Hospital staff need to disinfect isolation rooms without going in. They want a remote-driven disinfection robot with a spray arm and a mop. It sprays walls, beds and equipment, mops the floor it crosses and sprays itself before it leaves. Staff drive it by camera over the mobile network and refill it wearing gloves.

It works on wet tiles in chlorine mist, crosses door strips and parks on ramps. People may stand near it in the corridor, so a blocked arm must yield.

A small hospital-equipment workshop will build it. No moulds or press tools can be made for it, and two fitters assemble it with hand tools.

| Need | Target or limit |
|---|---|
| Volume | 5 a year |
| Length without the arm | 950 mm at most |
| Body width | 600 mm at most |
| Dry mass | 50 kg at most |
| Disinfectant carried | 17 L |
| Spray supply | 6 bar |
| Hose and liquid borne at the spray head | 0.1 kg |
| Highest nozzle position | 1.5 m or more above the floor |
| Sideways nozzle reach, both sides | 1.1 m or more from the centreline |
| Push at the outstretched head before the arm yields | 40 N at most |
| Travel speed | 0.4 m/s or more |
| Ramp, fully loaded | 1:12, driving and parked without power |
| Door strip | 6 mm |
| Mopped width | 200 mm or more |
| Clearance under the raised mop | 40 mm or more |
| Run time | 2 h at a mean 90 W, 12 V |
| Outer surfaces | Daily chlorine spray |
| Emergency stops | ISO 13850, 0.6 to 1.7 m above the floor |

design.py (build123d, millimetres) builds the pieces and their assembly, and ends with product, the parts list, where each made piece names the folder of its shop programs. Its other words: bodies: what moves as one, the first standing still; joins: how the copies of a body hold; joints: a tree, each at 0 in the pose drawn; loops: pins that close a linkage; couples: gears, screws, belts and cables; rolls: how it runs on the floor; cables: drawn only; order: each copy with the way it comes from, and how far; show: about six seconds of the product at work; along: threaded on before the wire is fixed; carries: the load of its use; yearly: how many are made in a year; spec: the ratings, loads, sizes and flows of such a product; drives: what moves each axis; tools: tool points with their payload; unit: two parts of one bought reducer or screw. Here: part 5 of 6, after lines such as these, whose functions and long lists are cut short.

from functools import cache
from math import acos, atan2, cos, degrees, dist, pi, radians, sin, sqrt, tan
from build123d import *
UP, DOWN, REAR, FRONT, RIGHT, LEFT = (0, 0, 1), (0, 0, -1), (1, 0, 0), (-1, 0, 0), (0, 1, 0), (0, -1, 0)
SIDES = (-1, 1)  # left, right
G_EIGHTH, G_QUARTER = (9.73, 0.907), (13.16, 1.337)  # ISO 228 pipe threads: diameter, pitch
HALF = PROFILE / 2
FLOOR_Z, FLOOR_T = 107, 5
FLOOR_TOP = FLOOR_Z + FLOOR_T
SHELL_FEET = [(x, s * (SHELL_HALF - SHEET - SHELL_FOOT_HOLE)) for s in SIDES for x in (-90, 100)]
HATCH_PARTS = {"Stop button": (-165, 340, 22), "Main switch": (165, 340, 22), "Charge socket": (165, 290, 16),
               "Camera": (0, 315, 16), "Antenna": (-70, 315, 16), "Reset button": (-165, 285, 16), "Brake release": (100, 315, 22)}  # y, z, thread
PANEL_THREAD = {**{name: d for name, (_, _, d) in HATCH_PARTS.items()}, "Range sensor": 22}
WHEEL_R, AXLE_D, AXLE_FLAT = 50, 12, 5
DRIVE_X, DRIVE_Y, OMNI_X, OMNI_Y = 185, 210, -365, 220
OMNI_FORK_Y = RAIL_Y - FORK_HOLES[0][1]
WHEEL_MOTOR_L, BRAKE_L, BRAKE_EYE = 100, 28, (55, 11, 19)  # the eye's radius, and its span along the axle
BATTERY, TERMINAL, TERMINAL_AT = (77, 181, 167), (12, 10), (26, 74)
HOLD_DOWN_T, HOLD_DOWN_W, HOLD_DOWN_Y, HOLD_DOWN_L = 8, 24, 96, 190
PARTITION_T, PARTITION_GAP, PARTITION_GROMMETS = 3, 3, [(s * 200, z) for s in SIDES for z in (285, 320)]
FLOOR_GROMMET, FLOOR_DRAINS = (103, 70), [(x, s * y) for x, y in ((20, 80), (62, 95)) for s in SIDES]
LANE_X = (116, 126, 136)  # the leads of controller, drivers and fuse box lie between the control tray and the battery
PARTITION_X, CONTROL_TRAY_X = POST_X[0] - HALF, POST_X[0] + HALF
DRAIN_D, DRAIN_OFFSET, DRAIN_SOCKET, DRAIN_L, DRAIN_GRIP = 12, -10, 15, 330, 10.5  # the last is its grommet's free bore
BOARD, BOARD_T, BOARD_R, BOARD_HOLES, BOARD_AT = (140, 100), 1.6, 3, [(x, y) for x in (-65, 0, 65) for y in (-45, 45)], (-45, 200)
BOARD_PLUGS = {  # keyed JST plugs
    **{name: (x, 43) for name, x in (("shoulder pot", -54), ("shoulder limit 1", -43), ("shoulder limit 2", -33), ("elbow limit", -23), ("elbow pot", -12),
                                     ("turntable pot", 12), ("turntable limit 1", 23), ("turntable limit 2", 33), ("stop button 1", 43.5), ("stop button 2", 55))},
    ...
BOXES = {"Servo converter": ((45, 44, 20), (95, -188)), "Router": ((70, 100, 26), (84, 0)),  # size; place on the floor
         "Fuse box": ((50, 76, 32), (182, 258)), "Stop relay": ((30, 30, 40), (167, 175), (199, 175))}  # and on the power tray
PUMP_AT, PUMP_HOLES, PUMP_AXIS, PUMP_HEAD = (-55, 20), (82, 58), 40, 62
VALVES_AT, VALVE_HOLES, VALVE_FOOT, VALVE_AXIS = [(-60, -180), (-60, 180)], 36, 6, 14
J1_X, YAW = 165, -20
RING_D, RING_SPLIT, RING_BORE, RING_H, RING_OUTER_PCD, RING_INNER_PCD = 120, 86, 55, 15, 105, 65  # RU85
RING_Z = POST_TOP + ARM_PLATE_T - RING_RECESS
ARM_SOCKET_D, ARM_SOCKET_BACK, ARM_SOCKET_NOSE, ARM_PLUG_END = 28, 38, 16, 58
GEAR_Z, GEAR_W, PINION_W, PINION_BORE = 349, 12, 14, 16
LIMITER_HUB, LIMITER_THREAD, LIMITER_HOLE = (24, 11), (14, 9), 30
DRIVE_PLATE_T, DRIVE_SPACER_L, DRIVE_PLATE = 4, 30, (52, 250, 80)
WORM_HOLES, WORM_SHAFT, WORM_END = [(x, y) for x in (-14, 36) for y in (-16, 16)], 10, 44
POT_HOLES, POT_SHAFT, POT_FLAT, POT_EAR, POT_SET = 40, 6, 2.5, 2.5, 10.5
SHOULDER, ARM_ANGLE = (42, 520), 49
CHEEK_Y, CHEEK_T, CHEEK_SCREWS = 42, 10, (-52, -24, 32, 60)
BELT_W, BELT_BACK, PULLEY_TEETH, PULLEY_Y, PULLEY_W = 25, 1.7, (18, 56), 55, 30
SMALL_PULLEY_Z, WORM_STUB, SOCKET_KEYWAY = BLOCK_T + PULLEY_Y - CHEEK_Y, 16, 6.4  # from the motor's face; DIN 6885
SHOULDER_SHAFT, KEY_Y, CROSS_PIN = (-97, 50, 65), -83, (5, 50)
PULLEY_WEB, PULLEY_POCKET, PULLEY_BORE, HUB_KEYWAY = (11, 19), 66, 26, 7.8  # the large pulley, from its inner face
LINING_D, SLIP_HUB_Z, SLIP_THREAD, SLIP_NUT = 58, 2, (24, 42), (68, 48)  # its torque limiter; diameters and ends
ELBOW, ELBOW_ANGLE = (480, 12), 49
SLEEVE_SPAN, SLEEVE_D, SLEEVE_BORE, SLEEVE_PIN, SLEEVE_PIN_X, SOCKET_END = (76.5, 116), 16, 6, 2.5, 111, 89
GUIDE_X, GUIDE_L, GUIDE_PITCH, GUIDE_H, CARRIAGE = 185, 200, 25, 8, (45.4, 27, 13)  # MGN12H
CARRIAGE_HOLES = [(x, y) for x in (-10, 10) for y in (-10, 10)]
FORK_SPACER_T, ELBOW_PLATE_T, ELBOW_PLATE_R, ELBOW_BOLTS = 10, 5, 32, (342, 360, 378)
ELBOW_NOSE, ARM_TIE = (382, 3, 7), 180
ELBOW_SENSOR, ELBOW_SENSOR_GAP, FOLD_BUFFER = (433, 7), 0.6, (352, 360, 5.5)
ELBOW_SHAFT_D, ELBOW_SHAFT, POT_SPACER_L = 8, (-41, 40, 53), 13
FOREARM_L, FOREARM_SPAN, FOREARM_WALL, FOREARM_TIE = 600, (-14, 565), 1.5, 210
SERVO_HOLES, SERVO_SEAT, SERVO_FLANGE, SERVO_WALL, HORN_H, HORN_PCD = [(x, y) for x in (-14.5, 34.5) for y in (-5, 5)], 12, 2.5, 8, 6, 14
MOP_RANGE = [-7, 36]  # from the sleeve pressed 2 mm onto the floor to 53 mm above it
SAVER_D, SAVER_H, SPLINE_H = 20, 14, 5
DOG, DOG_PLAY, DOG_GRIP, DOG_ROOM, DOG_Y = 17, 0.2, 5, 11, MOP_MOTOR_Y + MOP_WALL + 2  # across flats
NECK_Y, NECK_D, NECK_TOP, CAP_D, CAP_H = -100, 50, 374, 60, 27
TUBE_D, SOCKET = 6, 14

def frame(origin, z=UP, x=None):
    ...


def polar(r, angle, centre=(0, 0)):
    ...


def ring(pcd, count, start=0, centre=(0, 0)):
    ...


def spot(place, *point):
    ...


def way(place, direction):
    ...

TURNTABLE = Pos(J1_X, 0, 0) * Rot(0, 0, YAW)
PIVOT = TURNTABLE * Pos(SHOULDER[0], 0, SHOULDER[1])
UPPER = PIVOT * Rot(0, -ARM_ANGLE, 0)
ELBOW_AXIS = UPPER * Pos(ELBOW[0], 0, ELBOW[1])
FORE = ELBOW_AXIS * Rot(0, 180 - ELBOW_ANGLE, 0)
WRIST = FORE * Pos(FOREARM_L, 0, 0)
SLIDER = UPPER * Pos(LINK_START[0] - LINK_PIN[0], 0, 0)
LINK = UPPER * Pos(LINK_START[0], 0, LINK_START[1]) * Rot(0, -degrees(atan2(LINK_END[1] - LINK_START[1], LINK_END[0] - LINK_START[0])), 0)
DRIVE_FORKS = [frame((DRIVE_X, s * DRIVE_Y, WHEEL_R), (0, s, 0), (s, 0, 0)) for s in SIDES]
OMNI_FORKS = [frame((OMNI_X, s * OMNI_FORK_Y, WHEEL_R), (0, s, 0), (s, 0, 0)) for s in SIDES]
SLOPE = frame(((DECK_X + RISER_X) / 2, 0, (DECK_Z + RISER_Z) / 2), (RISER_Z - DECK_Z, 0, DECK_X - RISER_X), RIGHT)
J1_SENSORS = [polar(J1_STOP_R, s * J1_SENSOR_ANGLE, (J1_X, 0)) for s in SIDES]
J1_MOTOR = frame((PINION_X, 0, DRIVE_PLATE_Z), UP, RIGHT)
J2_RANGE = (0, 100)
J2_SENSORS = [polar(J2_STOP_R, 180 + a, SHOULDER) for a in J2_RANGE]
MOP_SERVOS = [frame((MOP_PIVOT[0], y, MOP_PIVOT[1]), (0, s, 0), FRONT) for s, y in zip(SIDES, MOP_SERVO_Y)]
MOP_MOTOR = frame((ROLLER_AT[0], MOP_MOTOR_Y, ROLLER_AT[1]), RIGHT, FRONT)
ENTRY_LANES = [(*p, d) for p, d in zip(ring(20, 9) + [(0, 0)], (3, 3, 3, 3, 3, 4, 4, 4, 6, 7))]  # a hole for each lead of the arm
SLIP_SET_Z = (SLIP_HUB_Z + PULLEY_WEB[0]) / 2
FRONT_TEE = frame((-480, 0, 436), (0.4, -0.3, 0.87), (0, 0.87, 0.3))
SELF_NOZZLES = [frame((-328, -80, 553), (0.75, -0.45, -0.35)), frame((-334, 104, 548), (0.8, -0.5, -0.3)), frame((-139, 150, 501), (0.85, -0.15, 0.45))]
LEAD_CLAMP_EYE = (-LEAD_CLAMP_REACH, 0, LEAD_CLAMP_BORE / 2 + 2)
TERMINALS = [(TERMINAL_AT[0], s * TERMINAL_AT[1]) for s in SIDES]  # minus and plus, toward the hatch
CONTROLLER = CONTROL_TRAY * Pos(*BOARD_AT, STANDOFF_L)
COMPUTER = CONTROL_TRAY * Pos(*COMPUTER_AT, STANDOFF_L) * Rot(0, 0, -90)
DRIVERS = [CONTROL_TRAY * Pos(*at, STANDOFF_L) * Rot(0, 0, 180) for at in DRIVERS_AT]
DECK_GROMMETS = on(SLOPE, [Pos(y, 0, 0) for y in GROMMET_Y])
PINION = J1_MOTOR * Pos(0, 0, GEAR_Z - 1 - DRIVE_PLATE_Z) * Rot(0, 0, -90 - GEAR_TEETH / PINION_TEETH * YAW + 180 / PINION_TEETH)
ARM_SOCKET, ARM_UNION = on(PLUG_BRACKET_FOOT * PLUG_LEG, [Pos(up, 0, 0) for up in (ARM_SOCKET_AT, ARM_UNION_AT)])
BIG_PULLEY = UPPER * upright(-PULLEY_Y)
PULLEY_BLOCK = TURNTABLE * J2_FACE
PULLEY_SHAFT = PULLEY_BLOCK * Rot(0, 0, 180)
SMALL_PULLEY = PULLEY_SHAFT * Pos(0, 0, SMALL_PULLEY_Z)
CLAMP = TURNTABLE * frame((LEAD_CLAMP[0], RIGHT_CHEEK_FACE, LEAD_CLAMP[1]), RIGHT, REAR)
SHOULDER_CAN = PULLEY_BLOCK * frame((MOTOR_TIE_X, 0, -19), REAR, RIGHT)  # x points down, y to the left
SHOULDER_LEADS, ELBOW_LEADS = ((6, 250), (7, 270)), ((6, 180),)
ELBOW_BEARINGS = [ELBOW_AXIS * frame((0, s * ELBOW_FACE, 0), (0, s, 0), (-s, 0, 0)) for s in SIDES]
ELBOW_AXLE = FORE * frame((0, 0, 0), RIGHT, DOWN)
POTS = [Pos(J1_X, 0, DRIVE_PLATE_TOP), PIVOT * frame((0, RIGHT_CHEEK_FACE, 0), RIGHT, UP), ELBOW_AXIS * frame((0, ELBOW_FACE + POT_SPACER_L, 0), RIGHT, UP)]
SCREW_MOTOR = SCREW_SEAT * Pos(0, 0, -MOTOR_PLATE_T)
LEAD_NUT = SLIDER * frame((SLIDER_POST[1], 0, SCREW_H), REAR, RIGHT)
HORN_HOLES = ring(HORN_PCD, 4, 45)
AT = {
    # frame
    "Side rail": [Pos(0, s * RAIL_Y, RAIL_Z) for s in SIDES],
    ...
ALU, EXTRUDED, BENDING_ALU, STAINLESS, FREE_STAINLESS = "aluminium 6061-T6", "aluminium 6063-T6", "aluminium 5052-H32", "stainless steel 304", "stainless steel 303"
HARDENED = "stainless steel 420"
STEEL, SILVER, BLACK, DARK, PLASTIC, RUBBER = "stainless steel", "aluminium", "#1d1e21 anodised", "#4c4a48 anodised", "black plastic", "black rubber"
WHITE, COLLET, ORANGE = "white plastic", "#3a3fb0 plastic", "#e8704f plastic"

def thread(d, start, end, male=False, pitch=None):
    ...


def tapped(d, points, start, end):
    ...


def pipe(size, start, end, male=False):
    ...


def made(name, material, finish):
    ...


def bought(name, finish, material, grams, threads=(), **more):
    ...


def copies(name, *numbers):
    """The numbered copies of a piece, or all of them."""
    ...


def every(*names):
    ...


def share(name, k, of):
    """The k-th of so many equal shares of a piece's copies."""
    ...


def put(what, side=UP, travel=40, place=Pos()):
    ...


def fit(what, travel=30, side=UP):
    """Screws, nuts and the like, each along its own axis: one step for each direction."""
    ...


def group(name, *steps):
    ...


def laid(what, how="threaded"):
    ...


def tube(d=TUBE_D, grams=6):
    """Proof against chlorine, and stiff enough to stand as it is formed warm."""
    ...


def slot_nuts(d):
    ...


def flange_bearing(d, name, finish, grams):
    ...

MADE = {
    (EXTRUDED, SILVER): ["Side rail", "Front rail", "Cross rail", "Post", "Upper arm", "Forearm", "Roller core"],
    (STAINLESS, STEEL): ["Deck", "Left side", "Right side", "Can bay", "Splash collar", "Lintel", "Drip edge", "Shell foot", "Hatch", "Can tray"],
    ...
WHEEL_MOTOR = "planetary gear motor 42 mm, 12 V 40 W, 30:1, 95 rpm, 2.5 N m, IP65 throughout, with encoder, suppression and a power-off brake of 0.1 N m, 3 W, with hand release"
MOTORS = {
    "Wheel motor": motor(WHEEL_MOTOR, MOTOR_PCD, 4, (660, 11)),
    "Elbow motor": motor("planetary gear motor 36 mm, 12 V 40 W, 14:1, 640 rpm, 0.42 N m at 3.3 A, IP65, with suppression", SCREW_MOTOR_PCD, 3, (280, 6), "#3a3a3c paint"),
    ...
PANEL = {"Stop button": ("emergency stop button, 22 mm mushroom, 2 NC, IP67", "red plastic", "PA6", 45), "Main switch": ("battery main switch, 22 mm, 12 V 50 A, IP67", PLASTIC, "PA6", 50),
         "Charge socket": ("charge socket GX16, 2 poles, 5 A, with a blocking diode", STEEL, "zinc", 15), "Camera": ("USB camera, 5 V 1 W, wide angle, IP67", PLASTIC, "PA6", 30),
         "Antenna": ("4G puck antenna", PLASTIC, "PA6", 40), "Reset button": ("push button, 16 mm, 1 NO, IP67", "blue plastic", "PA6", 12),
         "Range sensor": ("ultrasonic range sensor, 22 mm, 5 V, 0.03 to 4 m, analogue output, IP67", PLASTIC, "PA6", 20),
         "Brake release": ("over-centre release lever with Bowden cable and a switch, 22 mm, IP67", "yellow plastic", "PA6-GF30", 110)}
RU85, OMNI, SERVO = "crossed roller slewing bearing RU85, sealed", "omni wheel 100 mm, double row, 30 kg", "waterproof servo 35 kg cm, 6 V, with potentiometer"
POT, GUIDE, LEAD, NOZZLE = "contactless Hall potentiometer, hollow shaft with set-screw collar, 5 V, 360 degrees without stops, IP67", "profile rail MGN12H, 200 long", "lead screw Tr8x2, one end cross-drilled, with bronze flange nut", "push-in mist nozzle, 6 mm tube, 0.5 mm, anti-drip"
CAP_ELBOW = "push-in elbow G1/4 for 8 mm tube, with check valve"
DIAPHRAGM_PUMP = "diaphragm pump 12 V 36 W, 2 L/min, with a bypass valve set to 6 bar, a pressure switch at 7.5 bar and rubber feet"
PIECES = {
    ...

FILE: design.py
    **{name: bought(f"coiled spring pin ISO 8748 {d} x {length}", STEEL, HARDENED, grams) for name, d, length, grams in (("Cross pin", *CROSS_PIN, 5), ("Coupling pin", SLEEVE_PIN, SLEEVE_D, 0.4))},
    **{k: v for (material, finish), names in MADE.items() for name in names for k, v in made(name, material, finish).items()},
    **{name + part: piece for name, parts in MOTORS.items() for part, piece in parts.items()},
    **{name: slot_nuts(5) for name in ("Rail slot nut", "Mop slot nut", "Corner slot nut", "Post slot nut", "Sensor slot nut")},
    **{name: bought(*unit, [thread(PANEL_THREAD[name], (0, 0, 0), (0, 0, -12), True, 1.5)]) for name, unit in PANEL.items()},
    **{f"Panel nut M{d}": bought(f"panel nut M{d}x1.5", PLASTIC, "PA6", 3, [thread(d, (0, 0, 0), (0, 0, 5), pitch=1.5)]) for d in (16, 22)},
    **{f"{name} grommet": bought(f"grommet 22 x 16 for a {t} mm panel", RUBBER, "rubber EPDM", 2) for name, t in (("Partition", PARTITION_T), ("Floor", FLOOR_T), ("Pot", DRIVE_PLATE_T))},
    **{f"{name} grommet": bought(f"sealing grommet 22 x {d}", RUBBER, "rubber EPDM", 3) for name, d in (("Suction", 8), ("Hose", TUBE_D), ("Drain", DRAIN_D))},
    "Cable entry": bought("split sealing grommet 40, for ten leads", RUBBER, "rubber EPDM", 9),
    "Partition seal": bought("sponge EPDM edge seal for a 3 mm panel, mitred and bonded into a frame", RUBBER, "rubber EPDM", 45),
    "Drain seal": bought("sponge EPDM ring 58 x 48 x 4, self-adhesive", RUBBER, "rubber EPDM", 2),
    "Drain pipe": bought("rigid PVC pipe 12 x 1, 330 long", "grey plastic", "PVC", 16),
    "Box spacer": bought("nylon spacer 10 x 4.3 x 5", WHITE, "PA6", 0.4),
    "Arm socket": bought("circular panel socket, shell 28, 4 poles of 10 A and 26 of 3 A, with cable clamp, IP67", PLASTIC, "PA6-GF30", 50,
                         [thread(ARM_SOCKET_D, (0, 0, start), (0, 0, end), True, 1.5) for start, end in ((0, -12), (3, ARM_SOCKET_NOSE))]),
    "Arm socket nut": bought("panel nut M28x1.5", PLASTIC, "PA6", 3, [thread(ARM_SOCKET_D, (0, 0, 0), (0, 0, 5), pitch=1.5)]),
    "Arm plug": bought("circular cable plug, shell 28, 30 poles, with cable clamp, IP67", PLASTIC, "PA6-GF30", 50, [thread(ARM_SOCKET_D, (0, 0, 5), (0, 0, ARM_SOCKET_NOSE), pitch=1.5)]),
    "Lead clamp": bought("nylon cable clamp 14 mm", PLASTIC, "PA6", 1.5),
    "Socket cap": bought("sealing cap for a GX16 socket", RUBBER, "rubber EPDM", 2),
    **dict(zip(("Flange bearing", "Bearing insert"), flange_bearing(AXLE_D, "flange bearing KFL001, sealed", "zinc", (40, 25)))),
    **dict(zip(("Elbow bearing", "Elbow bearing insert"), flange_bearing(ELBOW_SHAFT_D, "flange bearing KFL08, sealed", "#55585a paint", (18, 12)))),
    "Guide slot nut": slot_nuts(3),
    "Corner bracket": bought("cast corner bracket 34 x 34 for 25 mm profile", SILVER, "aluminium A380", 16),
    "Drive wheel": bought("rubber-tyred wheel 100 x 30, 40 kg", RUBBER, "aluminium A380", 260),
    "Wheel brake": bought(WHEEL_MOTOR, "#2c2e33 paint", "mild steel S235", 150),
    "Wheel coupling": bought("jaw coupling 26 x 30, bores 8 and 12, 6 N m", SILVER, ALU, 35, [thread(5, (*polar(13, a), z), (*polar(r, a), z)) for z, r in ((6, 4), (24, 6)) for a in (0, 90)]),
    "Omni wheel": bought(OMNI, "#2a9bd0 plastic", "PA6-GF30", 220),
    "Omni roller": bought(OMNI, "#9a9a92 rubber", "TPU", 6),
    "Battery": bought("lithium iron phosphate battery 12.8 V 20 Ah, 181 x 77 x 167, with a protection circuit for 30 A", PLASTIC, "ABS", 2500, tapped(5, TERMINALS, BATTERY[2] + TERMINAL[1], BATTERY[2])),
    "Terminal fuse": bought("battery terminal fuse 30 A, in an insulating holder", "red plastic", "PA6 V0", 40),
    "Terminal boot": bought("battery terminal lug M5, in an insulating boot", PLASTIC, "PA6 V0", 12),
    "Computer": bought("single-board computer, 5 V 5 W, conformally coated", "green", "FR4", 46),
    "Motor driver": bought("dual H-bridge motor driver, 12 V, 10 A, 30 A peak, with settable current limits, current outputs and an enable input, conformally coated", "#b02020 plastic", "FR4", 55),
    "Servo converter": bought("potted converter 12 V to 6 V, 10 A", SILVER, "aluminium A380", 80),
    "Router": bought("4G router, 12 V 4 W, with outside antenna", PLASTIC, "ABS", 160),
    "Fuse box": bought("blade fuse box, split feed, with ground bus: 5 A charge, 3 A control, 3 x 20 A drivers, 2 x 7.5 A", PLASTIC, "PA6 V0", 110),
    "Stop relay": bought("power relay 12 V 40 A, normally open, with a force-guided mirror contact", PLASTIC, "PA6 V0", 55),
    "Pump": bought(DIAPHRAGM_PUMP, PLASTIC, "PP", 625, [pipe(G_EIGHTH, (42, -70, PUMP_AXIS), (34, -70, PUMP_AXIS))]),
    "Valve": bought("solenoid valve 12 V 5 W, normally closed, 8 bar", WHITE, "PP", 90,
                    [pipe(G_EIGHTH, (24, 0, VALVE_AXIS), (16, 0, VALVE_AXIS))] + tapped(4, ring(VALVE_HOLES, 2, 90), 0, VALVE_FOOT)),
    **{name: bought(text + ", with sealing ring", PLASTIC, "PP", 7, [pipe(G_EIGHTH, (0, 0, 0), (0, 0, -5.5), True)]) for name, text in (
        ("Stud tee", "push-in run tee G1/8, 6 mm"), ("Stud union", "push-in stud union G1/8, 6 mm"),
        ("Port plug", "blanking plug G1/8"), ("Nozzle stem", "mist nozzle 0.5 mm on a cranked stem, G1/8, anti-drip"))},
    "Slewing bearing outer ring": bought(RU85, STEEL, "bearing steel 100Cr6", 560),
    "Slewing bearing inner ring": bought(RU85, STEEL, "bearing steel 100Cr6", 380, tapped(5, ring(RING_INNER_PCD, 8), 0, RING_H)),
    "Torque limiter hub": bought("friction torque limiter 24, bore 10, set to 2.4 N m: hub with lining", STEEL, STAINLESS, 42, [
        thread(5, (0, LIMITER_HUB[0] / 2, -LIMITER_HUB[1] / 2), (0, WORM_SHAFT / 2, -LIMITER_HUB[1] / 2)), thread(LIMITER_THREAD[0], (0, 0, PINION_W), (0, 0, PINION_W + LIMITER_THREAD[1]), True, 1)]),
    "Torque limiter nut": bought("friction torque limiter 24: self-locking nut with disc springs and lining", STEEL, STAINLESS, 14, [thread(LIMITER_THREAD[0], (0, 0, 0), (0, 0, 8), pitch=1)]),
    "Shoulder limiter hub": bought("friction torque limiter 58, bore 12 with keyway, set to 18 N m: hub with lining", STEEL, STAINLESS, 265, [
        thread(5, (LINING_D / 2, 0, SLIP_SET_Z), (AXLE_D / 2, 0, SLIP_SET_Z)), thread(SLIP_THREAD[0], (0, 0, PULLEY_WEB[1]), (0, 0, SLIP_THREAD[1]), True, 1.5)]),
    "Shoulder limiter nut": bought("friction torque limiter 58: self-locking cap nut with disc springs and lining", SILVER, ALU, 230,
                                   [thread(SLIP_THREAD[0], (0, 0, PULLEY_WEB[1]), (0, 0, SLIP_THREAD[1] + 1), pitch=1.5)]),
    "Ear lining": bought("friction washer 16 x 4.3 x 1, oil and water proof", "#5a4a3a plastic", "PA6-GF30", 0.3),
    "Ear washer": bought("large washer 16 x 4.3 x 1", STEEL, STAINLESS, 1.5),
    "Ear shim": bought("shim ring DIN 988 8 x 14 x 1", STEEL, STAINLESS, 0.8),
    "Ear spring": bought("disc spring DIN 2093 12 x 4.2 x 0.6, 1 high, 360 N at 0.83", STEEL, HARDENED, 0.5),
    "Buffer": bought("polyurethane buffer sleeve 10 x 6 x 10, 90 Shore A", RUBBER, "TPU", 0.6),
    "Limit switch": bought("inductive limit switch M8x1, 12 V, 2 mm on all metals, NPN, normally closed, IP67", STEEL, STAINLESS, 12, [thread(8, (0, 0, 0), (0, 0, -28), True, 1)]),
    "Potentiometer": bought(POT, PLASTIC, "PBT-GF30", 8),
    "Potentiometer rotor": bought(POT, SILVER, ALU, 3, [thread(3, (0, 6, POT_SET), (0, 3, POT_SET))]),
    "Small pulley": bought("timing pulley HTD 5M, 18 teeth, 25 wide, bore 12 with keyway", SILVER, ALU, 36, [thread(3, (11.6, 0, PULLEY_W / 2), (AXLE_D / 2, 0, PULLEY_W / 2))]),
    "Large pulley": bought("timing pulley HTD 5M, 56 teeth, 25 wide, web type, bore 26", SILVER, ALU, 275),
    "Shoulder belt": bought("toothed belt HTD 375-5M-25, steel cord", RUBBER, "TPU", 35),
    "Key": bought("parallel key DIN 6885 A 4 x 4 x 25", STEEL, "steel C45", 3),
    "Motor key": bought("parallel key DIN 6885 A 3 x 3 x 14", STEEL, "steel C45", 1),
    "Lead screw": bought(LEAD, STEEL, STAINLESS, 74),
    "Lead nut": bought(LEAD, "phosphor bronze", "phosphor bronze", 14),
    "Guide rail": bought(GUIDE, STEEL, "stainless steel 420", 130),
    "Guide carriage": bought(GUIDE, STEEL, "stainless steel 420", 54, tapped(3, CARRIAGE_HOLES, CARRIAGE[2], CARRIAGE[2] - 4)),
    "Guide stop": bought("rubber end stop for a 12 mm profile rail", RUBBER, "rubber EPDM", 0.7),
    "Fold buffer": bought("rubber slot buffer for 25 mm profile", RUBBER, "rubber EPDM", 1.5),
    **{name: bought("cable tie 3.6 mm", WHITE, "PA6", 0.5, flexible=True) for name in ("Cable tie", "Plain tie", "Shoulder motor tie", "Elbow motor tie")},
    "Servo": bought(SERVO, PLASTIC, "PA6-GF30", 56),
    "Servo horn": bought(SERVO, SILVER, ALU, 5, tapped(3, HORN_HOLES, HORN_H, 2)),
    "Servo spline": bought(SERVO, STEEL, STAINLESS, 2, tapped(3, [(0, 0)], SPLINE_H, SPLINE_H - 8)),
    "Servo saver": bought("sprung servo saver, 25-tooth spline, gives way from 1 N m, 1.5 N m at 30 degrees", PLASTIC, "PA6-GF30", 11, tapped(3, HORN_HOLES, SAVER_H, SAVER_H - 6)),
    "Mop bush": bought("polymer flange bush 25 x 28 x 16", WHITE, "acetal (POM)", 3.5),
    "Motor boot": bought("heat-shrink cap 37, adhesive-lined, clear", "clear", "HDPE", 2),
    "Mop sleeve": bought("spiral microfibre mop sleeve 60 x 232, bore 32", "#ecdfc2 fabric", "foam", 60),
    "Roller bush": bought("PTFE flange bush 6 x 8 x 10", PLASTIC, "PTFE", 0.6),
    "Can": bought("jerrycan 17 L, neck 50", WHITE, "HDPE", 950, [thread(NECK_D, (0, NECK_Y, NECK_TOP), (0, NECK_Y, NECK_TOP - 23), True, 4)]),
    "Cap": bought("vented can cap 50 with G1/4 port", "#1f4fb0 plastic", "PP", 25, [thread(NECK_D, (0, 0, 0), (0, 0, 4 - CAP_H), pitch=4), pipe(G_QUARTER, (0, 0, 8), (0, 0, 0))]),
    "Cap fitting": bought(CAP_ELBOW, PLASTIC, "PP", 18, [pipe(G_QUARTER, (0, 0, 0), (0, 0, -8), True)]),
    "Cap collet": bought(CAP_ELBOW, COLLET, "PP", 0.5),
    "Dip tube": tube(8, 20),
    "Strainer": bought("foot strainer, push-in 8 mm, 100 mesh", WHITE, "PP", 8),
    "Bulkhead union": bought("push-in bulkhead union M12x1, 6 mm", PLASTIC, "PP", 6, [thread(12, (0, 0, 0), (0, 0, -22), True, 1)]),
    "Bulkhead nut": bought("bulkhead nut M12x1", PLASTIC, "PP", 1, [thread(12, (0, 0, 0), (0, 0, 4), pitch=1)]),
    "Feed tube": tube(grams=23), "Left spray tube": tube(grams=6), "Right spray tube": tube(grams=11), "Rear spray tube": tube(grams=5),
    "Front tee": bought("push-in tee 6 mm, natural", "#dfe6d8 plastic", "PP", 3),
    "Mist nozzle": bought(NOZZLE, PLASTIC, "PP", 5),
    "Nozzle collet": bought(NOZZLE, COLLET, "PP", 0.5),
    "Nozzle ring": bought(NOZZLE, COLLET, "PP", 0.3),
}
for name, sensors, t in (("Drive plate", J1_SENSORS, DRIVE_PLATE_T), ("Right cheek", J2_SENSORS, CHEEK_T), ("Right elbow plate", [ELBOW_SENSOR], ELBOW_PLATE_T)):
    PIECES[name]["threads"] = [thread(8, (*p, 0), (*p, t), pitch=1) for p in sensors]


def axle_parts(k):
    """What turns with wheel k of the four."""
    pair = (2 * k + 1, 2 * k + 2)
    return copies("Wheel hub", k + 1) + copies("Hub set screw", k + 1) + copies("Bearing insert", *pair) + copies("Bearing set screw", *pair)


def one(k, *names):
    return [f"{name}-{k + 1}" for name in names]


HANDS = ("left", "right")
BODIES = {
    "chassis": ["Floor plate-1"],
    **{f"{hand} drive wheel": axle_parts(k) + one(k, "Drive wheel", "Drive axle", "Wheel coupling", "Wheel motor shaft") + share("Drive wheel screw", k, 2) + share("Coupling set screw", k, 2)
       for k, hand in enumerate(HANDS)},
    # Each omni roller also turns on a pin of its own, when the robot steers
    **{f"{hand} omni wheel": axle_parts(k + 2) + one(k, "Omni wheel", "Omni axle", "Axle washer", "Axle screw") + share("Omni roller", k, 2) + share("Omni wheel screw", k, 2)
       for k, hand in enumerate(HANDS)},
    "pinion": every("Pinion", "Torque limiter hub", "Torque limiter nut", "Pinion set screw", "Turntable motor shaft"),
    "turntable": every("Turntable disc", "Turntable hub", "Disc screw", "Slewing bearing inner ring", "Turntable gear", "Gear screw", "Pot pin", "Left cheek", "Right cheek", "Cheek screw",
                       "Turntable skirt", "Skirt screw", "Pulley block", "Pulley bearing outer ring", "Jack pin", "Jack screw",
                       "Shoulder motor", "Shoulder motor screw", "Shoulder motor washer", "Shoulder belt", "Belt keeper", "Keeper screw", "Shoulder motor tie",
                       "Plug bracket", "Plug bracket screw", "Arm socket", "Arm socket nut", "Arm plug", "Lead clamp", "Lead clamp screw")
    + ["Bulkhead union-2", "Bulkhead nut-2", "Stop pin-1", "Potentiometer rotor-1", "Pot set screw-1", "Potentiometer-2"] + copies("Pot screw", 3, 4) + copies("Buffer", 2, 3) + copies("Buffer pin", 2, 3) + copies("Limit switch", 3, 4) + copies("Limit switch nut", 3, 4)
    + copies("Flange bearing", 9, 10) + share("Bearing screw", 4, 5),
    "small pulley": every("Small pulley", "Small pulley set screw", "Pulley shaft", "Pulley bearing inner ring", "Shoulder motor shaft", "Motor key") + ["Key-2"],
    "upper arm": every("Upper arm", "Root plate", "Root bolt", "Root nut", "Shoulder hub", "Shoulder shaft", "Cross pin", "Large pulley", "Screw plate",
                       "Shoulder limiter hub", "Shoulder limiter nut", "Limiter set screw", "Elbow motor tie",
                       "Screw plate bolt", "Screw plate nut", "Elbow motor", "Elbow motor screw", "Guide rail", "Guide screw", "Guide slot nut", "Guide stop", "Fold buffer", "Elbow spacer",
                       "Screw bearing outer ring", "Motor plate", "Motor plate screw", "Left elbow plate", "Right elbow plate",
                       "Elbow bolt", "Elbow nut", "Elbow bearing", "Elbow bearing screw", "Pot spacer", "Elbow pot screw")
    + ["Key-1", "Limit switch-5", "Limit switch nut-5", "Shoulder stop pin-1", "Cable tie-3", "Potentiometer rotor-2", "Pot set screw-2", "Potentiometer-3"] + copies("Bearing insert", 9, 10) + copies("Bearing set screw", 9, 10),
    "lead screw": every("Lead screw", "Screw coupling", "Coupling pin", "Screw bearing inner ring", "Screw clip", "Elbow motor shaft"),
    "slider": every("Slider", "Guide carriage", "Slider screw", "Lead nut", "Lead nut screw", "Slider pin") + ["Pin clip-1"],
    "links": every("Elbow link", "Link spacer"),

    "forearm": every("Forearm", "Elbow plug", "Plug set screw", "Elbow ear", "Ear screw", "Elbow shaft", "Elbow set screw", "Crank pin", "Wrist bracket", "Wrist bolt", "Wrist nut",
                     "Ear shim", "Ear lining", "Ear washer", "Ear spring", "Camera bracket", "Camera bracket screw")
    + copies("Elbow bearing insert", 1, 2) + ["Camera-3", "Panel nut M16-6", "Pin clip-2", "Potentiometer rotor-3", "Pot set screw-3", "Cable tie-2"] + copies("Servo", 3, 4) + share("Servo screw", 1, 2),
    "head": every("Manifold", "Yoke arm", "Yoke screw", "Nozzle stem", "Port plug", "Servo horn") + ["Stud union-2"],
    "left mop arm": every("Left mop arm", "Mop motor", "Motor boot", "Mop motor screw") + one(0, "Servo spline", "Servo saver", "Saver screw") + share("Mop arm screw", 0, 2),
    "right mop arm": every("Right mop arm", "Roller pin", "Roller pin insert") + one(1, "Servo spline", "Servo saver", "Saver screw") + share("Mop arm screw", 1, 2),
    "roller": every("Roller core", "Mop sleeve", "Drive plug", "Idle plug", "Roller bush", "Drive dog", "Roller set screw", "Mop motor shaft"),
}
JOINS = [
    # TIG seams, ground flush
    *[[f"{side} side-1", other, "weld"] for side in ("Left", "Right") for other in ("Deck-1", "Can bay-1", "Lintel-1")],
    *[[other, "Deck-1", "weld"] for other in every("Can bay", "Splash collar", "Lintel")],
    *[["Drip edge-1", other, "weld"] for other in every("Lintel", "Left side", "Right side")],
    *[[*pair, "weld"] for pair in zip(copies("Shell nut"), copies("Shell foot"))],
    *[[foot, f"{side} side-1", "weld"] for k, side in enumerate(("Left", "Right")) for foot in share("Shell foot", k, 2)],
    *[[clinch, sheet, "press"] for k, sheet in enumerate(every("Left side", "Right side", "Lintel")) for clinch in share("Hatch nut", k, 3)],
    ["Partition seal-1", "Partition-1", "press"], ["Drain seal-1", "Drain cup-1", "glue"], ["Drain pipe-1", "Drain cup-1", "glue"],
    ["Hatch seal-1", "Hatch-1", "glue"], ["Socket cap-1", "Charge socket-1", "press"], ["Cable entry-1", "Deck-1", "press"],
    *[[post, "Control tray-1", "press"] for post in every("Board standoff", "Computer standoff")],
    # Collets and rings come snapped into their fittings
    *[[ring, "Cap fitting-1", "press"] for ring in copies("Cap collet")],
    *[[*one(k, name, "Mist nozzle"), "press"] for k in range(3) for name in ("Nozzle collet", "Nozzle ring")],
    ["Pot pin-1", "Turntable gear-1", "press"], ["Stop pin-1", "Turntable gear-1", "press"], *[["Shoulder stop pin-1", plate, "press"] for plate in copies("Root plate")],
    *[[pin, other, "press"] for pin, plate, sleeve in zip(copies("Buffer pin"), ("Drive plate-1", "Right cheek-1", "Right cheek-1"), copies("Buffer")) for other in (plate, sleeve)],
    ["Jack pin-1", "Left cheek-1", "press"], *[[race, "Pulley shaft-1", "press"] for race in copies("Pulley bearing inner ring")],
    ["Coupling pin-1", "Lead screw-1", "press"], ["Coupling pin-1", "Screw coupling-1", "press"], ["Screw bearing inner ring-1", "Screw coupling-1", "press"],
    ["Cross pin-1", "Shoulder hub-1", "press"], ["Cross pin-1", "Shoulder shaft-1", "press"],
    *[[stop, "Guide rail-1", "press"] for stop in copies("Guide stop")], ["Fold buffer-1", "Upper arm-1", "press"],
    *[[arm, "Manifold-1", "glue"] for arm in copies("Yoke arm")],  # epoxy, cured with the arms screwed to the horns
    ["Roller bush-1", "Idle plug-1", "press"], ["Roller pin insert-1", "Right mop arm-1", "press"], ["Mop sleeve-1", "Roller core-1", "press"],
    ["Mop bush-1", "Left servo block-1", "press"], ["Mop bush-2", "Right servo block-1", "press"], ["Motor boot-1", "Mop motor-1", "press"],
    ["Drive plug-1", "Roller core-1", "glue"], ["Idle plug-1", "Roller core-1", "glue"],
    ["Can-1", "Can tray-1", "rests"],  # between the uprights and the walls of its bay
    ["Cable tie-1", "Post-5", "tie"], ["Cable tie-1", "Feed tube-1", "tie"], ["Cable tie-2", "Forearm-1", "tie"], ["Cable tie-3", "Upper arm-1", "tie"],
    ["Cable tie-4", "Side rail-1", "tie"], ["Cable tie-4", "Feed tube-1", "tie"], ["Plain tie-1", "Post-6", "tie"],
    ["Shoulder motor tie-1", "Shoulder motor-1", "tie"], ["Elbow motor tie-1", "Elbow motor-1", "tie"],
    # In a push-in socket, collet teeth hold the tube and an O-ring seals it
    *[[f"{a}-1", b, "press"] for a, ends in {
        "Dip tube": ("Cap fitting-1", "Strainer-1"), "Feed tube": ("Stud tee-1", "Front tee-1"), "Left spray tube": ("Front tee-1", "Mist nozzle-1"),
        "Right spray tube": ("Front tee-1", "Mist nozzle-2"), "Rear spray tube": ("Bulkhead union-1", "Mist nozzle-3")}.items() for b in ends],
]


def hinge(name, on, moves, place, axis=LEFT, span=None):
    return {"name": name, "type": "hinge", "on": on, "moves": moves, "at": spot(place, 0, 0, 0), "axis": way(place, axis), **({"range": span} if span else {})}


# Each range is the axis's own. In some poses of them the head would meet the body or the floor: the controller's program bars those.
J1_SWING, ELBOW_RANGE, HEAD_SWING = 170, (20, 175), 90
JOINTS = [
    *[hinge(f"{hand} wheel", "chassis", f"{hand} drive wheel", Pos(DRIVE_X, s * DRIVE_Y, WHEEL_R)) for s, hand in zip(SIDES, HANDS)],
    *[hinge(f"{hand} omni", "chassis", f"{hand} omni wheel", Pos(OMNI_X, s * OMNI_FORK_Y, WHEEL_R)) for s, hand in zip(SIDES, HANDS)],
    hinge("turntable", "chassis", "turntable", Pos(J1_X, 0, RING_Z + RING_H / 2), UP, [s * J1_SWING - YAW for s in SIDES]),
    hinge("pinion", "chassis", "pinion", J1_MOTOR, UP),
    hinge("shoulder", "turntable", "upper arm", PIVOT, span=[a - ARM_ANGLE for a in J2_RANGE]),
    hinge("small pulley", "turntable", "small pulley", PULLEY_BLOCK, UP),
    hinge("elbow", "upper arm", "forearm", ELBOW_AXIS, span=[a - ELBOW_ANGLE for a in ELBOW_RANGE]),
    {"name": "slider", "type": "slide", "on": "upper arm", "moves": "slider", "at": spot(SLIDER, 0, 0, HALF + GUIDE_H / 2), "axis": way(UPPER, REAR)},
    hinge("link", "slider", "links", LINK),
    hinge("lead screw", "upper arm", "lead screw", SCREW_MOTOR, UP),
    hinge("head tilt", "forearm", "head", WRIST, span=[-HEAD_SWING, HEAD_SWING]),
    hinge("mop lift", "chassis", "left mop arm", MOP_SERVOS[0], DOWN, MOP_RANGE),
    hinge("right mop lift", "chassis", "right mop arm", MOP_SERVOS[1], UP),
    hinge("mop roller", "left mop arm", "roller", MOP_MOTOR, UP),
]


def drive(joint, motor, rated, peak, speed, brake=False):
    return {"joint": joint, "by": motor, "rated": rated, "peak": peak, "speed": speed, "brake": brake}


DRIVES = [
    *[drive(f"{hand} wheel", one(k, "Wheel motor", "Wheel motor shaft"), 2.5, 6, 570, True) for k, hand in enumerate(HANDS)],
    drive("turntable", one(0, "Turntable motor", "Turntable motor shaft"), 5, 10, 25),
    drive("shoulder", one(0, "Shoulder motor", "Shoulder motor shaft"), 16, 16, 20),  # held by its current limit, below the clutch
    # The screw pulls 480 N on a lever of 12 to 62 mm; these are the least torques and the least speed of its stroke
    drive("elbow", one(0, "Elbow motor", "Elbow motor shaft"), 5, 9, 20),
    # Head and mop have a servo on each side, each on a channel of its own; the figures are the pair's, the mop's as its savers pass them
    drive("head tilt", ["Servo-3", "Servo horn-1"], 1.5, 5, 60),
    drive("mop lift", ["Servo-1", "Servo spline-1"], 2, 3, 30),
    drive("mop roller", one(0, "Mop motor", "Mop motor shaft"), 1, 2.5, 600),
]


def fork_steps(k):
    steps = []
    for n in (2 * k, 2 * k + 1):
        steps += group(f"leg {n + 1}", put(one(n, "Fork leg")), put(one(n, "Flange bearing", "Bearing insert"), UP, 25, AT["Fork leg"][n]),
                       fit(share("Bearing screw", n, 10)), fit(share("Bearing nut", n, 8), 8)) + put(f"@leg {n + 1}", DOWN, 90)
    nuts = copies("Fork nut")[4 * k:4 * k + 4] if k < 2 else copies("Fork nut")[4 + 2 * k:6 + 2 * k]
    return steps + fit(share("Fork screw", k, 4)) + fit(nuts, 10)


def drive_wheel_steps(k):
    fork, n = DRIVE_FORKS[k], k + 1
    return (group(f"wheel {n}", put(f"Wheel hub-{n}"), put(f"Drive wheel-{n}", UP, 30, fork), fit(share("Drive wheel screw", k, 2)))
            + put(f"@wheel {n}", DOWN, 110)
            + group(f"drive {n}", put(f"Motor bracket-{n}"), put(one(k, "Wheel motor", "Wheel motor shaft", "Wheel brake"), DOWN, 40, fork), fit(share("Wheel motor screw", k, 2)),
                    put(f"Wheel coupling-{n}", UP, 30, fork), fit(share("Coupling set screw", 2 * k, 4), 12))
            + put(f"@drive {n}", DOWN, 100) + fit(share("Motor bracket screw", k, 2)) + fit(share("Fork nut", 6 + k, 8), 10)
            + put(f"Drive axle-{n}", UP, 115, fork) + fit(share("Coupling set screw", 2 * k + 1, 4), 12))


def omni_wheel_steps(k):
    fork, n = OMNI_FORKS[k], k + 1
    return (put(f"Omni axle-{n}", UP, 145, fork) + put(f"Wheel hub-{k + 3}", UP, 55, fork) + put([f"Omni wheel-{n}"] + share("Omni roller", k, 2), UP, 50, fork)
            + fit(share("Omni wheel screw", k, 2)) + fit(copies("Axle washer", n)) + fit(copies("Axle screw", n)))


def servo_steps(k):
    output = (copies("Servo spline") + copies("Servo horn"))[k]
    return put([f"Servo-{k + 1}", output], DOWN if k < 2 else UP, 40, AT["Servo"][k]) + fit(share("Servo screw", k, 4), 15)


def mop_lift_steps(k, arm):
    """A servo block with its servo and its mop arm, built aside."""
    return group(f"{HANDS[k]} mop lift", put(f"{HANDS[k].title()} servo block-1"), put(one(k, "Mop bush"), UP, 20, MOP_SERVOS[k]), servo_steps(k),
                 fit(one(k, "Servo saver"), 20), fit(one(k, "Saver screw"), 20), put(arm, UP, 25, MOP_SERVOS[k]), fit(share("Mop arm screw", k, 2), 20))


def post_steps(*numbers):
    return put(copies("Post", *numbers)) + fit(copies("Post screw", *numbers), 50)


def rings(name, k=0):
    return one(k, f"{name} bearing inner ring", f"{name} bearing outer ring")


def pot_steps(k):
    return put(one(k, "Potentiometer", "Potentiometer rotor"), UP, 20, POTS[k])


ORDER = [
    *group("frame",
           put("Cross rail-1"), put(copies("Corner slot nut", 1, 3) + copies("Sensor slot nut"), RIGHT, 240), put("Front rail-1", FRONT), put(copies("Mop slot nut"), RIGHT, 240),
           put("Side rail-1", LEFT), put("Side rail-2", RIGHT), fit(copies("Rail screw", 1, 2, 3, 4), 45), put(copies("Rail slot nut"), FRONT, 400),
           put("Floor plate-1", DOWN), fit("Floor screw"), put("Axle plate-1", DOWN), post_steps(1, 3, 5, 6),
           put(copies("Post slot nut")[:8] + copies("Corner slot nut", 2, 4, 6, 8), UP, 230),
           group("top bar", put("Cross rail-2"), put(copies("Corner slot nut", 5, 7), RIGHT, 240)), put("@top bar"), fit(copies("Rail screw", 5, 6), 45),
           put(copies("Corner bracket"), FRONT), [{"put": [screw], "path": [way(place, (0, 0, 26)), (-40, 0, 0)]} for screw, place in zip(copies("Corner screw"), AT["Corner screw"])],
           *[fork_steps(k) for k in range(4)], *[drive_wheel_steps(k) + omni_wheel_steps(k) for k in range(2)],
           fit("Hub set screw", 12), fit(copies("Bearing set screw")[:8], 8)),
    *put("@frame"),
    *group("mop", put("Left mop arm-1"), group("mop motor", put(one(0, "Mop motor", "Mop motor shaft")), put("Motor boot-1", LEFT, 30)), put("@mop motor", LEFT, 90),
           fit("Mop motor screw", 30), put("Drive dog-1", RIGHT), put("Roller set screw-1", DOWN, 25)),
    *group("idle arm", put("Right mop arm-1"), put("Roller pin insert-1", RIGHT, 15)), *mop_lift_steps(0, "@mop"), *mop_lift_steps(1, "@idle arm"),
    *put("@left mop lift", FRONT, 60), *put("@right mop lift", FRONT, 60), *fit("Mop block screw"),
    *group("roller", put("Roller core-1"), put("Drive plug-1", LEFT), put("Idle plug-1", RIGHT), put("Roller bush-1", RIGHT, 15), put("Mop sleeve-1", RIGHT, 260)),
    {"put": ["@roller"], "path": [(0, DOG_GRIP + 0.5, 0), (-90, 0, 0)]}, *put("Roller pin-1", RIGHT, 30),
    *put("Sensor bracket-1"), *fit("Sensor bracket screw", 12), *fit(["Camera-2", "Range sensor-1"], 30), *fit(["Panel nut M16-5", "Panel nut M22-5"], 25),
    *put("Can tray-1"), *fit("Can tray screw"), *put(["Floor grommet-1", "Drain grommet-1"], UP, 12),
    *group("pump", put("Pump-1"), fit(["Stud tee-2"], 10)), *put("@pump", UP, 80), *fit("Pump screw"),
    *put(copies("Valve")), *fit("Valve screw"), *fit(["Stud tee-1"], 10), *put("Stud union-1", FRONT, 10),
    *group("partition", put("Partition-1"), laid("Partition seal-1", "wound"), fit("Partition grommet", 10)), *put("@partition", UP, 60), *fit(copies("Panel screw")[:4], 12),
    *fit("Box spacer", 10), *put(["Router-1", "Servo converter-1"]), *fit("Floor box screw", 20),
    # Both trays are screwed on and wired while the frame is open
    *group("control tray", put("Control tray-1"), fit(every("Board standoff", "Computer standoff"), 12, DOWN), put(every("Controller board", "Computer", "Motor driver"), REAR),
           fit("Board screw", 10), fit("Computer screw", 10)),
    *put("@control tray", REAR), *fit(copies("Panel screw")[4:8], 12), *post_steps(2, 4), *put(copies("Post slot nut")[8:], UP, 230),
    *group("power tray", put("Power tray-1"), put(every("Fuse box", "Stop relay"), REAR), fit("Box screw", 10)),
    *put("@power tray", RIGHT), *fit(copies("Panel screw")[8:], 12),
    *put(copies("Battery bar", 1, 2)), *fit("Battery stop screw", 20), {"put": ["Battery-1"], "path": [(0, 0, HOLD_DOWN_T + 6), (130, 0, 0)]},
    *fit("Battery rod", 190), *put("Battery bar-3"), *fit("Battery nut", 15), *put(every("Terminal fuse", "Terminal boot"), UP, 15), *fit("Terminal screw", 20),
    *group("gear", put("Turntable gear-1"), put(["Pot pin-1", "Stop pin-1"], DOWN)),
    *group("drive plate", put("Drive plate-1"), put(one(0, "Turntable motor", "Turntable motor shaft"), DOWN), fit("Turntable motor screw"), put("Torque limiter hub-1"),
           put("Pinion set screw-1", RIGHT, 12, PINION), put("Pinion-1"), put("Torque limiter nut-1"), put("Pot grommet-1", UP, 12),
           pot_steps(0), fit(copies("Pot screw", 1, 2)), fit(["Buffer pin-1"]), fit(["Buffer-1"]), fit(copies("Limit switch", 1, 2), 10, DOWN), fit(copies("Limit switch nut", 1, 2))),
    *group("turntable drive", put("Arm plate-1"), put(one(0, "Slewing bearing outer ring", "Slewing bearing inner ring")), fit("Ring screw"), put("@gear", DOWN), fit("Gear screw", 40),
           put(copies("Drive spacer"), DOWN), put("@drive plate", DOWN), fit("Drive plate screw", 45), fit(["Pot set screw-1"], 6)),
    *put("@turntable drive", UP, 90), *fit("Arm plate screw"),
    *group("drain", put("Drain cup-1"), put("Drain seal-1"), put("Drain pipe-1", DOWN, 20)), *put("@drain", UP, DRAIN_L + 10), *fit("Drain cup screw"),
    *group("shell", put("Deck-1"), put("Can bay-1", DOWN), put("Left side-1", LEFT), put("Right side-1", RIGHT), put("Splash collar-1"), put("Lintel-1", REAR, 10), put("Drip edge-1", REAR, 10),
           *[group(f"foot {k + 1}", put(one(k, "Shell foot")), put(one(k, "Shell nut"))) + put(f"@foot {k + 1}", DOWN, 80) for k in range(len(SHELL_FEET))],
           fit("Hatch nut", 6, DOWN), put(every("Cable entry", "Suction grommet", "Hose grommet"), UP, 8, SLOPE),
           put(["Bulkhead union-1", "Stop button-2"]), put(["Bulkhead nut-1", "Panel nut M22-4"], DOWN)),
    *put("@shell", UP, 360), *fit("Shell screw"),
    *group("hatch", put("Hatch-1"), put("Hatch seal-1", FRONT, 10), fit(one(0, *HATCH_PARTS), 30), fit(copies("Panel nut M16")[:4] + copies("Panel nut M22")[:3], 25), put("Socket cap-1", REAR, 12)),
    *put("@hatch", REAR), *fit("Hatch screw"),
    *[step for n, side in ((9, "Left"), (10, "Right")) for step in group(
        f"{side} cheek", put(f"{side} cheek-1"), put([f"Flange bearing-{n}", f"Bearing insert-{n}"], UP, 25, AT["Flange bearing"][n - 1]), fit(share("Bearing screw", n - 1, 10)),
        fit(copies("Buffer pin", 2, 3), 12) + fit(copies("Buffer", 2, 3), 12) if side == "Right" else put("Jack pin-1", UP, 22, PULLEY_BLOCK))],
    *group("slider", put("Slider-1"), put("Lead nut-1", UP, 20, LEAD_NUT), fit("Lead nut screw", 12)),
    *group("head", put("Manifold-1"), fit("Nozzle stem", 10), fit("Port plug", 10), fit(["Stud union-2"], 10)),
    *group("wrist", put("Wrist bracket-1"), servo_steps(2), servo_steps(3), fit(["Yoke arm-1"], 15), put("@head", RIGHT, 20, WRIST), fit(["Yoke arm-2"], 15), fit("Yoke screw", 12)),
    *group("forearm", put("Forearm-1"), put("Elbow plug-1", FRONT, 70, FORE), fit(copies("Ear shim") + copies("Ear lining", 1, 3), 10), put("Elbow ear-1", LEFT, 10, FORE), put("Elbow ear-2", RIGHT, 10, FORE),
           fit(copies("Ear lining", 2, 4), 10), fit("Ear washer", 10), fit("Ear spring", 10), fit("Ear screw", 20),
           group("arm camera", put("Camera bracket-1"), fit(["Camera-3"], 25), fit(["Panel nut M16-6"], 25)), put("@arm camera", RIGHT, 40, FORE), fit("Camera bracket screw", 15),
           put("@wrist", REAR, 40, FORE), put("Wrist bolt-1", LEFT, 40, FORE), put("Wrist nut-1", RIGHT, 10, FORE)),
    *group("arm",
           put("Upper arm-1"), put("Fold buffer-1", REAR, 30, UPPER), put(copies("Guide slot nut"), REAR, 220, UPPER), put(one(0, "Guide rail", "Guide carriage"), UP, 20, UPPER), fit(copies("Guide screw", 1, 2, 3), 15),
           [{**step, "aside": {"Guide carriage-1": way(UPPER, (-60, 0, 0))}} for step in fit(["Guide screw-4"], 15)], fit("Guide stop", 10),
           put("@slider", UP, 20, UPPER), fit("Slider screw", 10),
           group("elbow motor", put("Motor plate-1"), put(one(0, "Elbow motor", "Elbow motor shaft"), FRONT, 30, UPPER), fit("Elbow motor screw", 15)),
           group("screw drive", put("Screw plate-1"), put(rings("Screw"), FRONT, 15, UPPER), put("Screw coupling-1", REAR, 25, UPPER), put("Screw clip-1", UP, 20, UPPER),
                 put("@elbow motor", FRONT, 25, UPPER), fit("Motor plate screw", 20)),
           put("@screw drive", UP, 20, UPPER), put("Lead screw-1", REAR, 250, UPPER), put("Coupling pin-1", UP, 20, UPPER),
           put("Root plate-1", LEFT, 20, UPPER), put("Shoulder hub-1", RIGHT, 30, UPPER), put("Root plate-2", RIGHT, 20, UPPER), put("Shoulder stop pin-1", RIGHT, 40, UPPER),
           fit("Root bolt", 45), fit("Root nut", 10), fit("Screw plate bolt", 45), fit("Screw plate nut", 10),
           put("Elbow spacer-1", LEFT, 10, UPPER), put("Elbow spacer-2", RIGHT, 10, UPPER), put("Left elbow plate-1", LEFT, 10, UPPER), put("Right elbow plate-1", RIGHT, 10, UPPER),
           fit("Elbow bolt", 70), fit("Elbow nut", 12),
           *[put(one(k, "Elbow bearing", "Elbow bearing insert"), UP, 20, ELBOW_BEARINGS[k]) for k in range(2)], fit("Elbow bearing screw", 15),
           put("@forearm", REAR, 110, UPPER), put("Elbow shaft-1", LEFT, 100, UPPER), put("Plug set screw-1", RIGHT, 20, ELBOW_AXLE), fit("Elbow set screw", 6),
           fit("Pot spacer", 10), pot_steps(2), fit("Elbow pot screw", 25), fit(["Pot set screw-3"], 6), fit(["Limit switch-5"], 12, DOWN), fit(["Limit switch nut-5"]),
           put(copies("Elbow link"), UP, 90, UPPER), put("Link spacer-1", UP, 60, UPPER), put(["Slider pin-1", "Crank pin-1"], LEFT, 40, UPPER), fit("Pin clip", 12, FRONT)),
    *group("pulley shaft", put("Pulley shaft-1"), put(rings("Pulley", 0), DOWN, 12, PULLEY_BLOCK), put(rings("Pulley", 1), UP, 55, PULLEY_BLOCK)),
    *group("pulley block", put("Pulley block-1"), put("@pulley shaft", UP, 30, PULLEY_BLOCK), put("Jack screw-1", REAR, 15, PULLEY_BLOCK)),
    *group("shoulder motor", put(one(0, "Shoulder motor", "Shoulder motor shaft")), put("Motor key-1", RIGHT, 10, PULLEY_SHAFT)),
    # The whole arm is built on its disc at the bench. It goes on, and comes off for service, with four screws, one plug and one hose.
    *group("arm on its disc",
           put("Turntable disc-1"), put("@Left cheek"), put("@Right cheek"), fit("Cheek screw"), put("Turntable skirt-1", DOWN), fit("Skirt screw", 20),
           [{"put": ["@arm"], "path": [way(TURNTABLE, (-40, 0, 0)), (0, 0, 110)]}], put("Shoulder shaft-1", LEFT, 175, UPPER), put("Cross pin-1", DOWN, 60, UPPER), fit(copies("Bearing set screw", 9, 10), 8),
           pot_steps(1), fit(copies("Pot screw", 3, 4), 12), fit(["Pot set screw-2"], 6), fit(copies("Limit switch", 3, 4), 20, DOWN), fit(copies("Limit switch nut", 3, 4)),
           [{"put": [unit], "path": [way(TURNTABLE, (0, shift, 0)), way(TURNTABLE, (-130, 0, 0))]} for unit, shift in (("@pulley block", 54), ("@shoulder motor", WORM_STUB + 1))],
           fit("Shoulder motor washer", 5), fit("Shoulder motor screw", 50),
           put("Key-2", RIGHT, 10, SMALL_PULLEY), put("Small pulley-1", UP, 35, SMALL_PULLEY), put("Small pulley set screw-1", REAR, 10, SMALL_PULLEY),
           put("Key-1", UP, 10, UPPER), put("Shoulder limiter hub-1", UP, 50, BIG_PULLEY), put("Limiter set screw-1", REAR, 30, BIG_PULLEY),
           put("Large pulley-1", UP, 50, BIG_PULLEY), put("Shoulder limiter nut-1", UP, 30, BIG_PULLEY),
           laid("Shoulder belt-1", "wound"),  # the endless belt goes on slack with the small pulley, then the jack screw draws the block back in its slots
           put("Belt keeper-1", LEFT, 20, TURNTABLE), put("Keeper screw-1", LEFT, 65, TURNTABLE),
           put("Lead clamp-1", UP, 20, CLAMP), put("Lead clamp screw-1", UP, 12, CLAMP), put("Plug bracket-1", RIGHT, 50, TURNTABLE), fit("Plug bracket screw", 12),
           put(["Arm socket-1", "Bulkhead union-2"], UP, 45, ARM_SOCKET), put("Arm socket nut-1", DOWN, 38, ARM_SOCKET), fit(["Bulkhead nut-2"], 22),
           laid("Shoulder motor tie-1", "tied"), laid("Elbow motor tie-1", "tied")),
    *put("Turntable hub-1"), *put("@arm on its disc"), *[{"put": [screw], "path": [(0, 0, 49), way(TURNTABLE, (130, 0, 0))]} for screw in copies("Disc screw")],
    *put("Arm plug-1", UP, 14, ARM_SOCKET),
    *put("Can-1", UP, 260),
    *group("cap", put("Cap-1"), put(every("Cap fitting", "Cap collet"), UP, 12), put("Dip tube-1", DOWN, 20), put("Strainer-1", DOWN, 20)), *put("@cap", UP, 390),
    *laid("Feed tube-1"), *[step for tie in every("Cable tie", "Plain tie") for step in laid(tie, "tied")], *put("Front tee-1", UP, 20, FRONT_TEE),
    *laid("Left spray tube-1"), *laid("Right spray tube-1"), *laid("Rear spray tube-1"),
    *[step for k, place in enumerate(SELF_NOZZLES) for step in put(one(k, "Mist nozzle", "Nozzle collet", "Nozzle ring"), UP, 20, place)],
]


def via(*points, body="chassis", place=Pos()):
    return [(body, Vector(spot(place, *p))) for p in points]


def plug(place, point, side=UP, out=30, body="chassis"):
    """A terminal, and the straight that leaves it."""
    return via(point, tuple(Vector(point) + Vector(side) * out), body=body, place=place)


def cable(d, finish, start, corners, end, leg=25):
    """From terminal to terminal, bent round the corners. A corner on no body lies in a loop that hangs free."""
    corners = start + corners + end[::-1]
    stop = lambda body, point, heading: [body, tuple(point), tuple(heading.normalized())]
    stops = [stop(*corners[0], corners[1][1] - corners[0][1])]
    for k, ((_, a), (body, b), (_, c)) in enumerate(zip(corners, corners[1:], corners[2:])):
        reach = min(leg, (b - a).length * (0.9 if k == 0 else 0.48), (c - b).length * (0.9 if k == len(corners) - 3 else 0.48))
        if body:
            stops += [stop(body, b - (b - a).normalized() * reach, b - a), stop(body, b + (c - b).normalized() * reach, c - b)]
    return {"d": d, "finish": finish, "through": stops + [stop(*corners[-1], corners[-1][1] - corners[-2][1])]}


def controller(name):
    return plug(CONTROLLER, (*BOARD_PLUGS[name], BOARD_T), out=LANE_X[0] - CONTROLLER.position.X - BOARD_T)


def driver(k, terminal):
    """Terminals -1 and 1 are the motors'; the supply's pair lies between them."""
    return plug(DRIVERS[k], (-37, 14 * terminal, 15), out=LANE_X[1] - CONTROLLER.position.X - 15)


def box(name, x, y, out=30):
    return plug(AT[name][0], (x, y, BOXES[name][0][2]), out=out)


def fuse_box(row, k):
    """Its leads leave at the outer side, in two rows, so that the fuses stay free."""
    return plug(AT["Fuse box"][0], (BOXES["Fuse box"][0][0] / 2, 8 * k - 28, 10 + 12 * row), REAR, 22 + 8 * row)


def round_the_tray(terminal):
    _, (_, y, z) = terminal[-1]
    return terminal + via((LANE_X[2], y, z))


def relay(k, x, side, out=10, z=20):
    """A terminal on the top (side 1) or the bottom of a relay."""
    return plug(AT["Stop relay"][k], (x, side * 15, z), (0, side, 0), out)


def usb(k, lane):
    return plug(COMPUTER, (54, -18 + 8 * k, 9), REAR, 22) + via((lane, -196 + 8 * k, 149))


def panel(name, k=0, x=0, out=25, body="chassis"):
    return plug(AT[name][k], (x, 0, -PANEL_THREAD[name] - 2), DOWN, out, body)


def slack(start, end, top):
    """A hanging loop between two places (x, y): long enough to stand the hatch aside with its leads on."""
    return via((*start, SLACK_Z), (*end, SLACK_Z), (*end, top))


def through(place, lane, start=35, end=-35):
    return via((*lane, start), (*lane, end), place=place)


def to_front(k, lane):
    return through(AT["Partition grommet"][k], lane, LANE_X[0] - PARTITION_X, -46)


def to_deck(k, lane=(0, 0)):
    return through(DECK_GROMMETS[k], lane[:2], -35, 33)


def to_wheel(k, n, y):
    """Lead n of wheel k: through the floor, and to the front of its motor."""
    return (through(Pos(*FLOOR_GROMMET, FLOOR_TOP), polar(5.3, 210 + 180 * k + 60 * n), 40, WHEEL_R - FLOOR_TOP),
            plug(Pos(DRIVE_X, SIDES[k] * y, WHEEL_R), (-20.5, 0, 0), FRONT, 25 + 7 * n))


def socket(place, depth, out=40, body="chassis"):
    return plug(place, (0, 0, depth), UP, out, body)


def on_disc(*points):
    return via(*points, body="turntable", place=TURNTABLE)


def arm_plug(k):
    return plug(ARM_SOCKET, (*ENTRY_LANES[k][:2], ARM_PLUG_END), UP, 28, "turntable")


def arm_socket(k, out=18):
    return plug(ARM_SOCKET, (*ENTRY_LANES[k][:2], -ARM_SOCKET_BACK), DOWN, out, "turntable")


def service_loop(k):
    """The eight thin leads of the arm lie in a loose loop on the deck; the 600 mm that they need to wrap round the turntable's skirt."""
    x, z = polar(5 * (k < 7), 360 * k / 7)
    return (to_front(1, (1.2 * x, 1.2 * z)) + via((-35 + x, -10, 320 + z)) + to_deck(0, ENTRY_LANES[k]) + via((-70, x, 440 + z), (-25 + x, 15, 426 + z), (-25 + x, 95, 426 + z))
            + via((50, 170 + x, 410 + z), (125 + x, 160, 410 + z), (120 + x, 230, 410 + z), (-15, 230 + x, 410 + z), (-15 + x, 150, 420 + z)))


def coil(r, z):
    """One loose turn on the deck, which pays out as the turntable swings."""
    return via(*[(*polar(r, a, (-5, 42)), z + rise) for a, rise in ((130, 26), (50, 4), (335, 0), (265, 0), (190, 8), (115, 16))])


def along_can(place, d, lead, start, end, body):
    """A lead that lies on a motor's can, under its tie."""
    return via(*[(*polar((d + lead[0]) / 2, lead[1]), z) for z in (start, end)], body=body, place=place)


def along_the_motor(k):
    """A motor's lead arches back over the socket, outside the clamp and the hose, and comes down ahead of the right cheek."""
    return on_disc((-6 - 8 * k, 84, 533 - 9 * k), (-66 + 6 * k, 88, 524 - 10 * k), (-62, 30, 486 - 9 * k)) + along_can(SHOULDER_CAN, 36, SHOULDER_LEADS[k], -2, 50 + 16 * k, "turntable")


def through_the_clamp(lane, below):
    x, _, z = Vector(LEAD_CLAMP_EYE) + (lane[0], 0, lane[1])
    return via((x, below, z), (x, -24, z), body="turntable", place=CLAMP)


def up_the_arm(k):
    z = (-4.5, -1.5, 2, 6, 10)[k]
    return (through_the_clamp(polar(4.9, 60 * k + 30), 16 if k < 2 else 5) + via((-40, 40, 600 + z), body=None, place=TURNTABLE)
            + via((50, 29, 47 + z), (130, 29, 14 + z), (ARM_TIE - 18, HALF + 2.2, z), (300, HALF + 2.2, z), body="upper arm", place=UPPER))


def round_the_elbow(y, lane, end=FOREARM_L - 130):
    """The arch over the links, then down the back of the forearm and under its tie."""
    return (via((365, y, 45), (410, y, 78), body="upper arm", place=UPPER) + via((500, y, 66), body=None, place=UPPER)
            + via((-12, y, 54), (70, *lane), (end, *lane), body="forearm", place=FORE))


def under_the_can(y, z):
    return via((-20, y, 160 + z), (-70, y, 126 + z), (-150, y, 126 + z), (-200, y, 96 + z))


RED, HOSE = "red plastic", "#202124 plastic"
BRANCH, SLACK_Z, BRAKE_EYE_X = frame((0, 0, 11), REAR), 150, DRIVE_X + BRAKE_EYE[0]
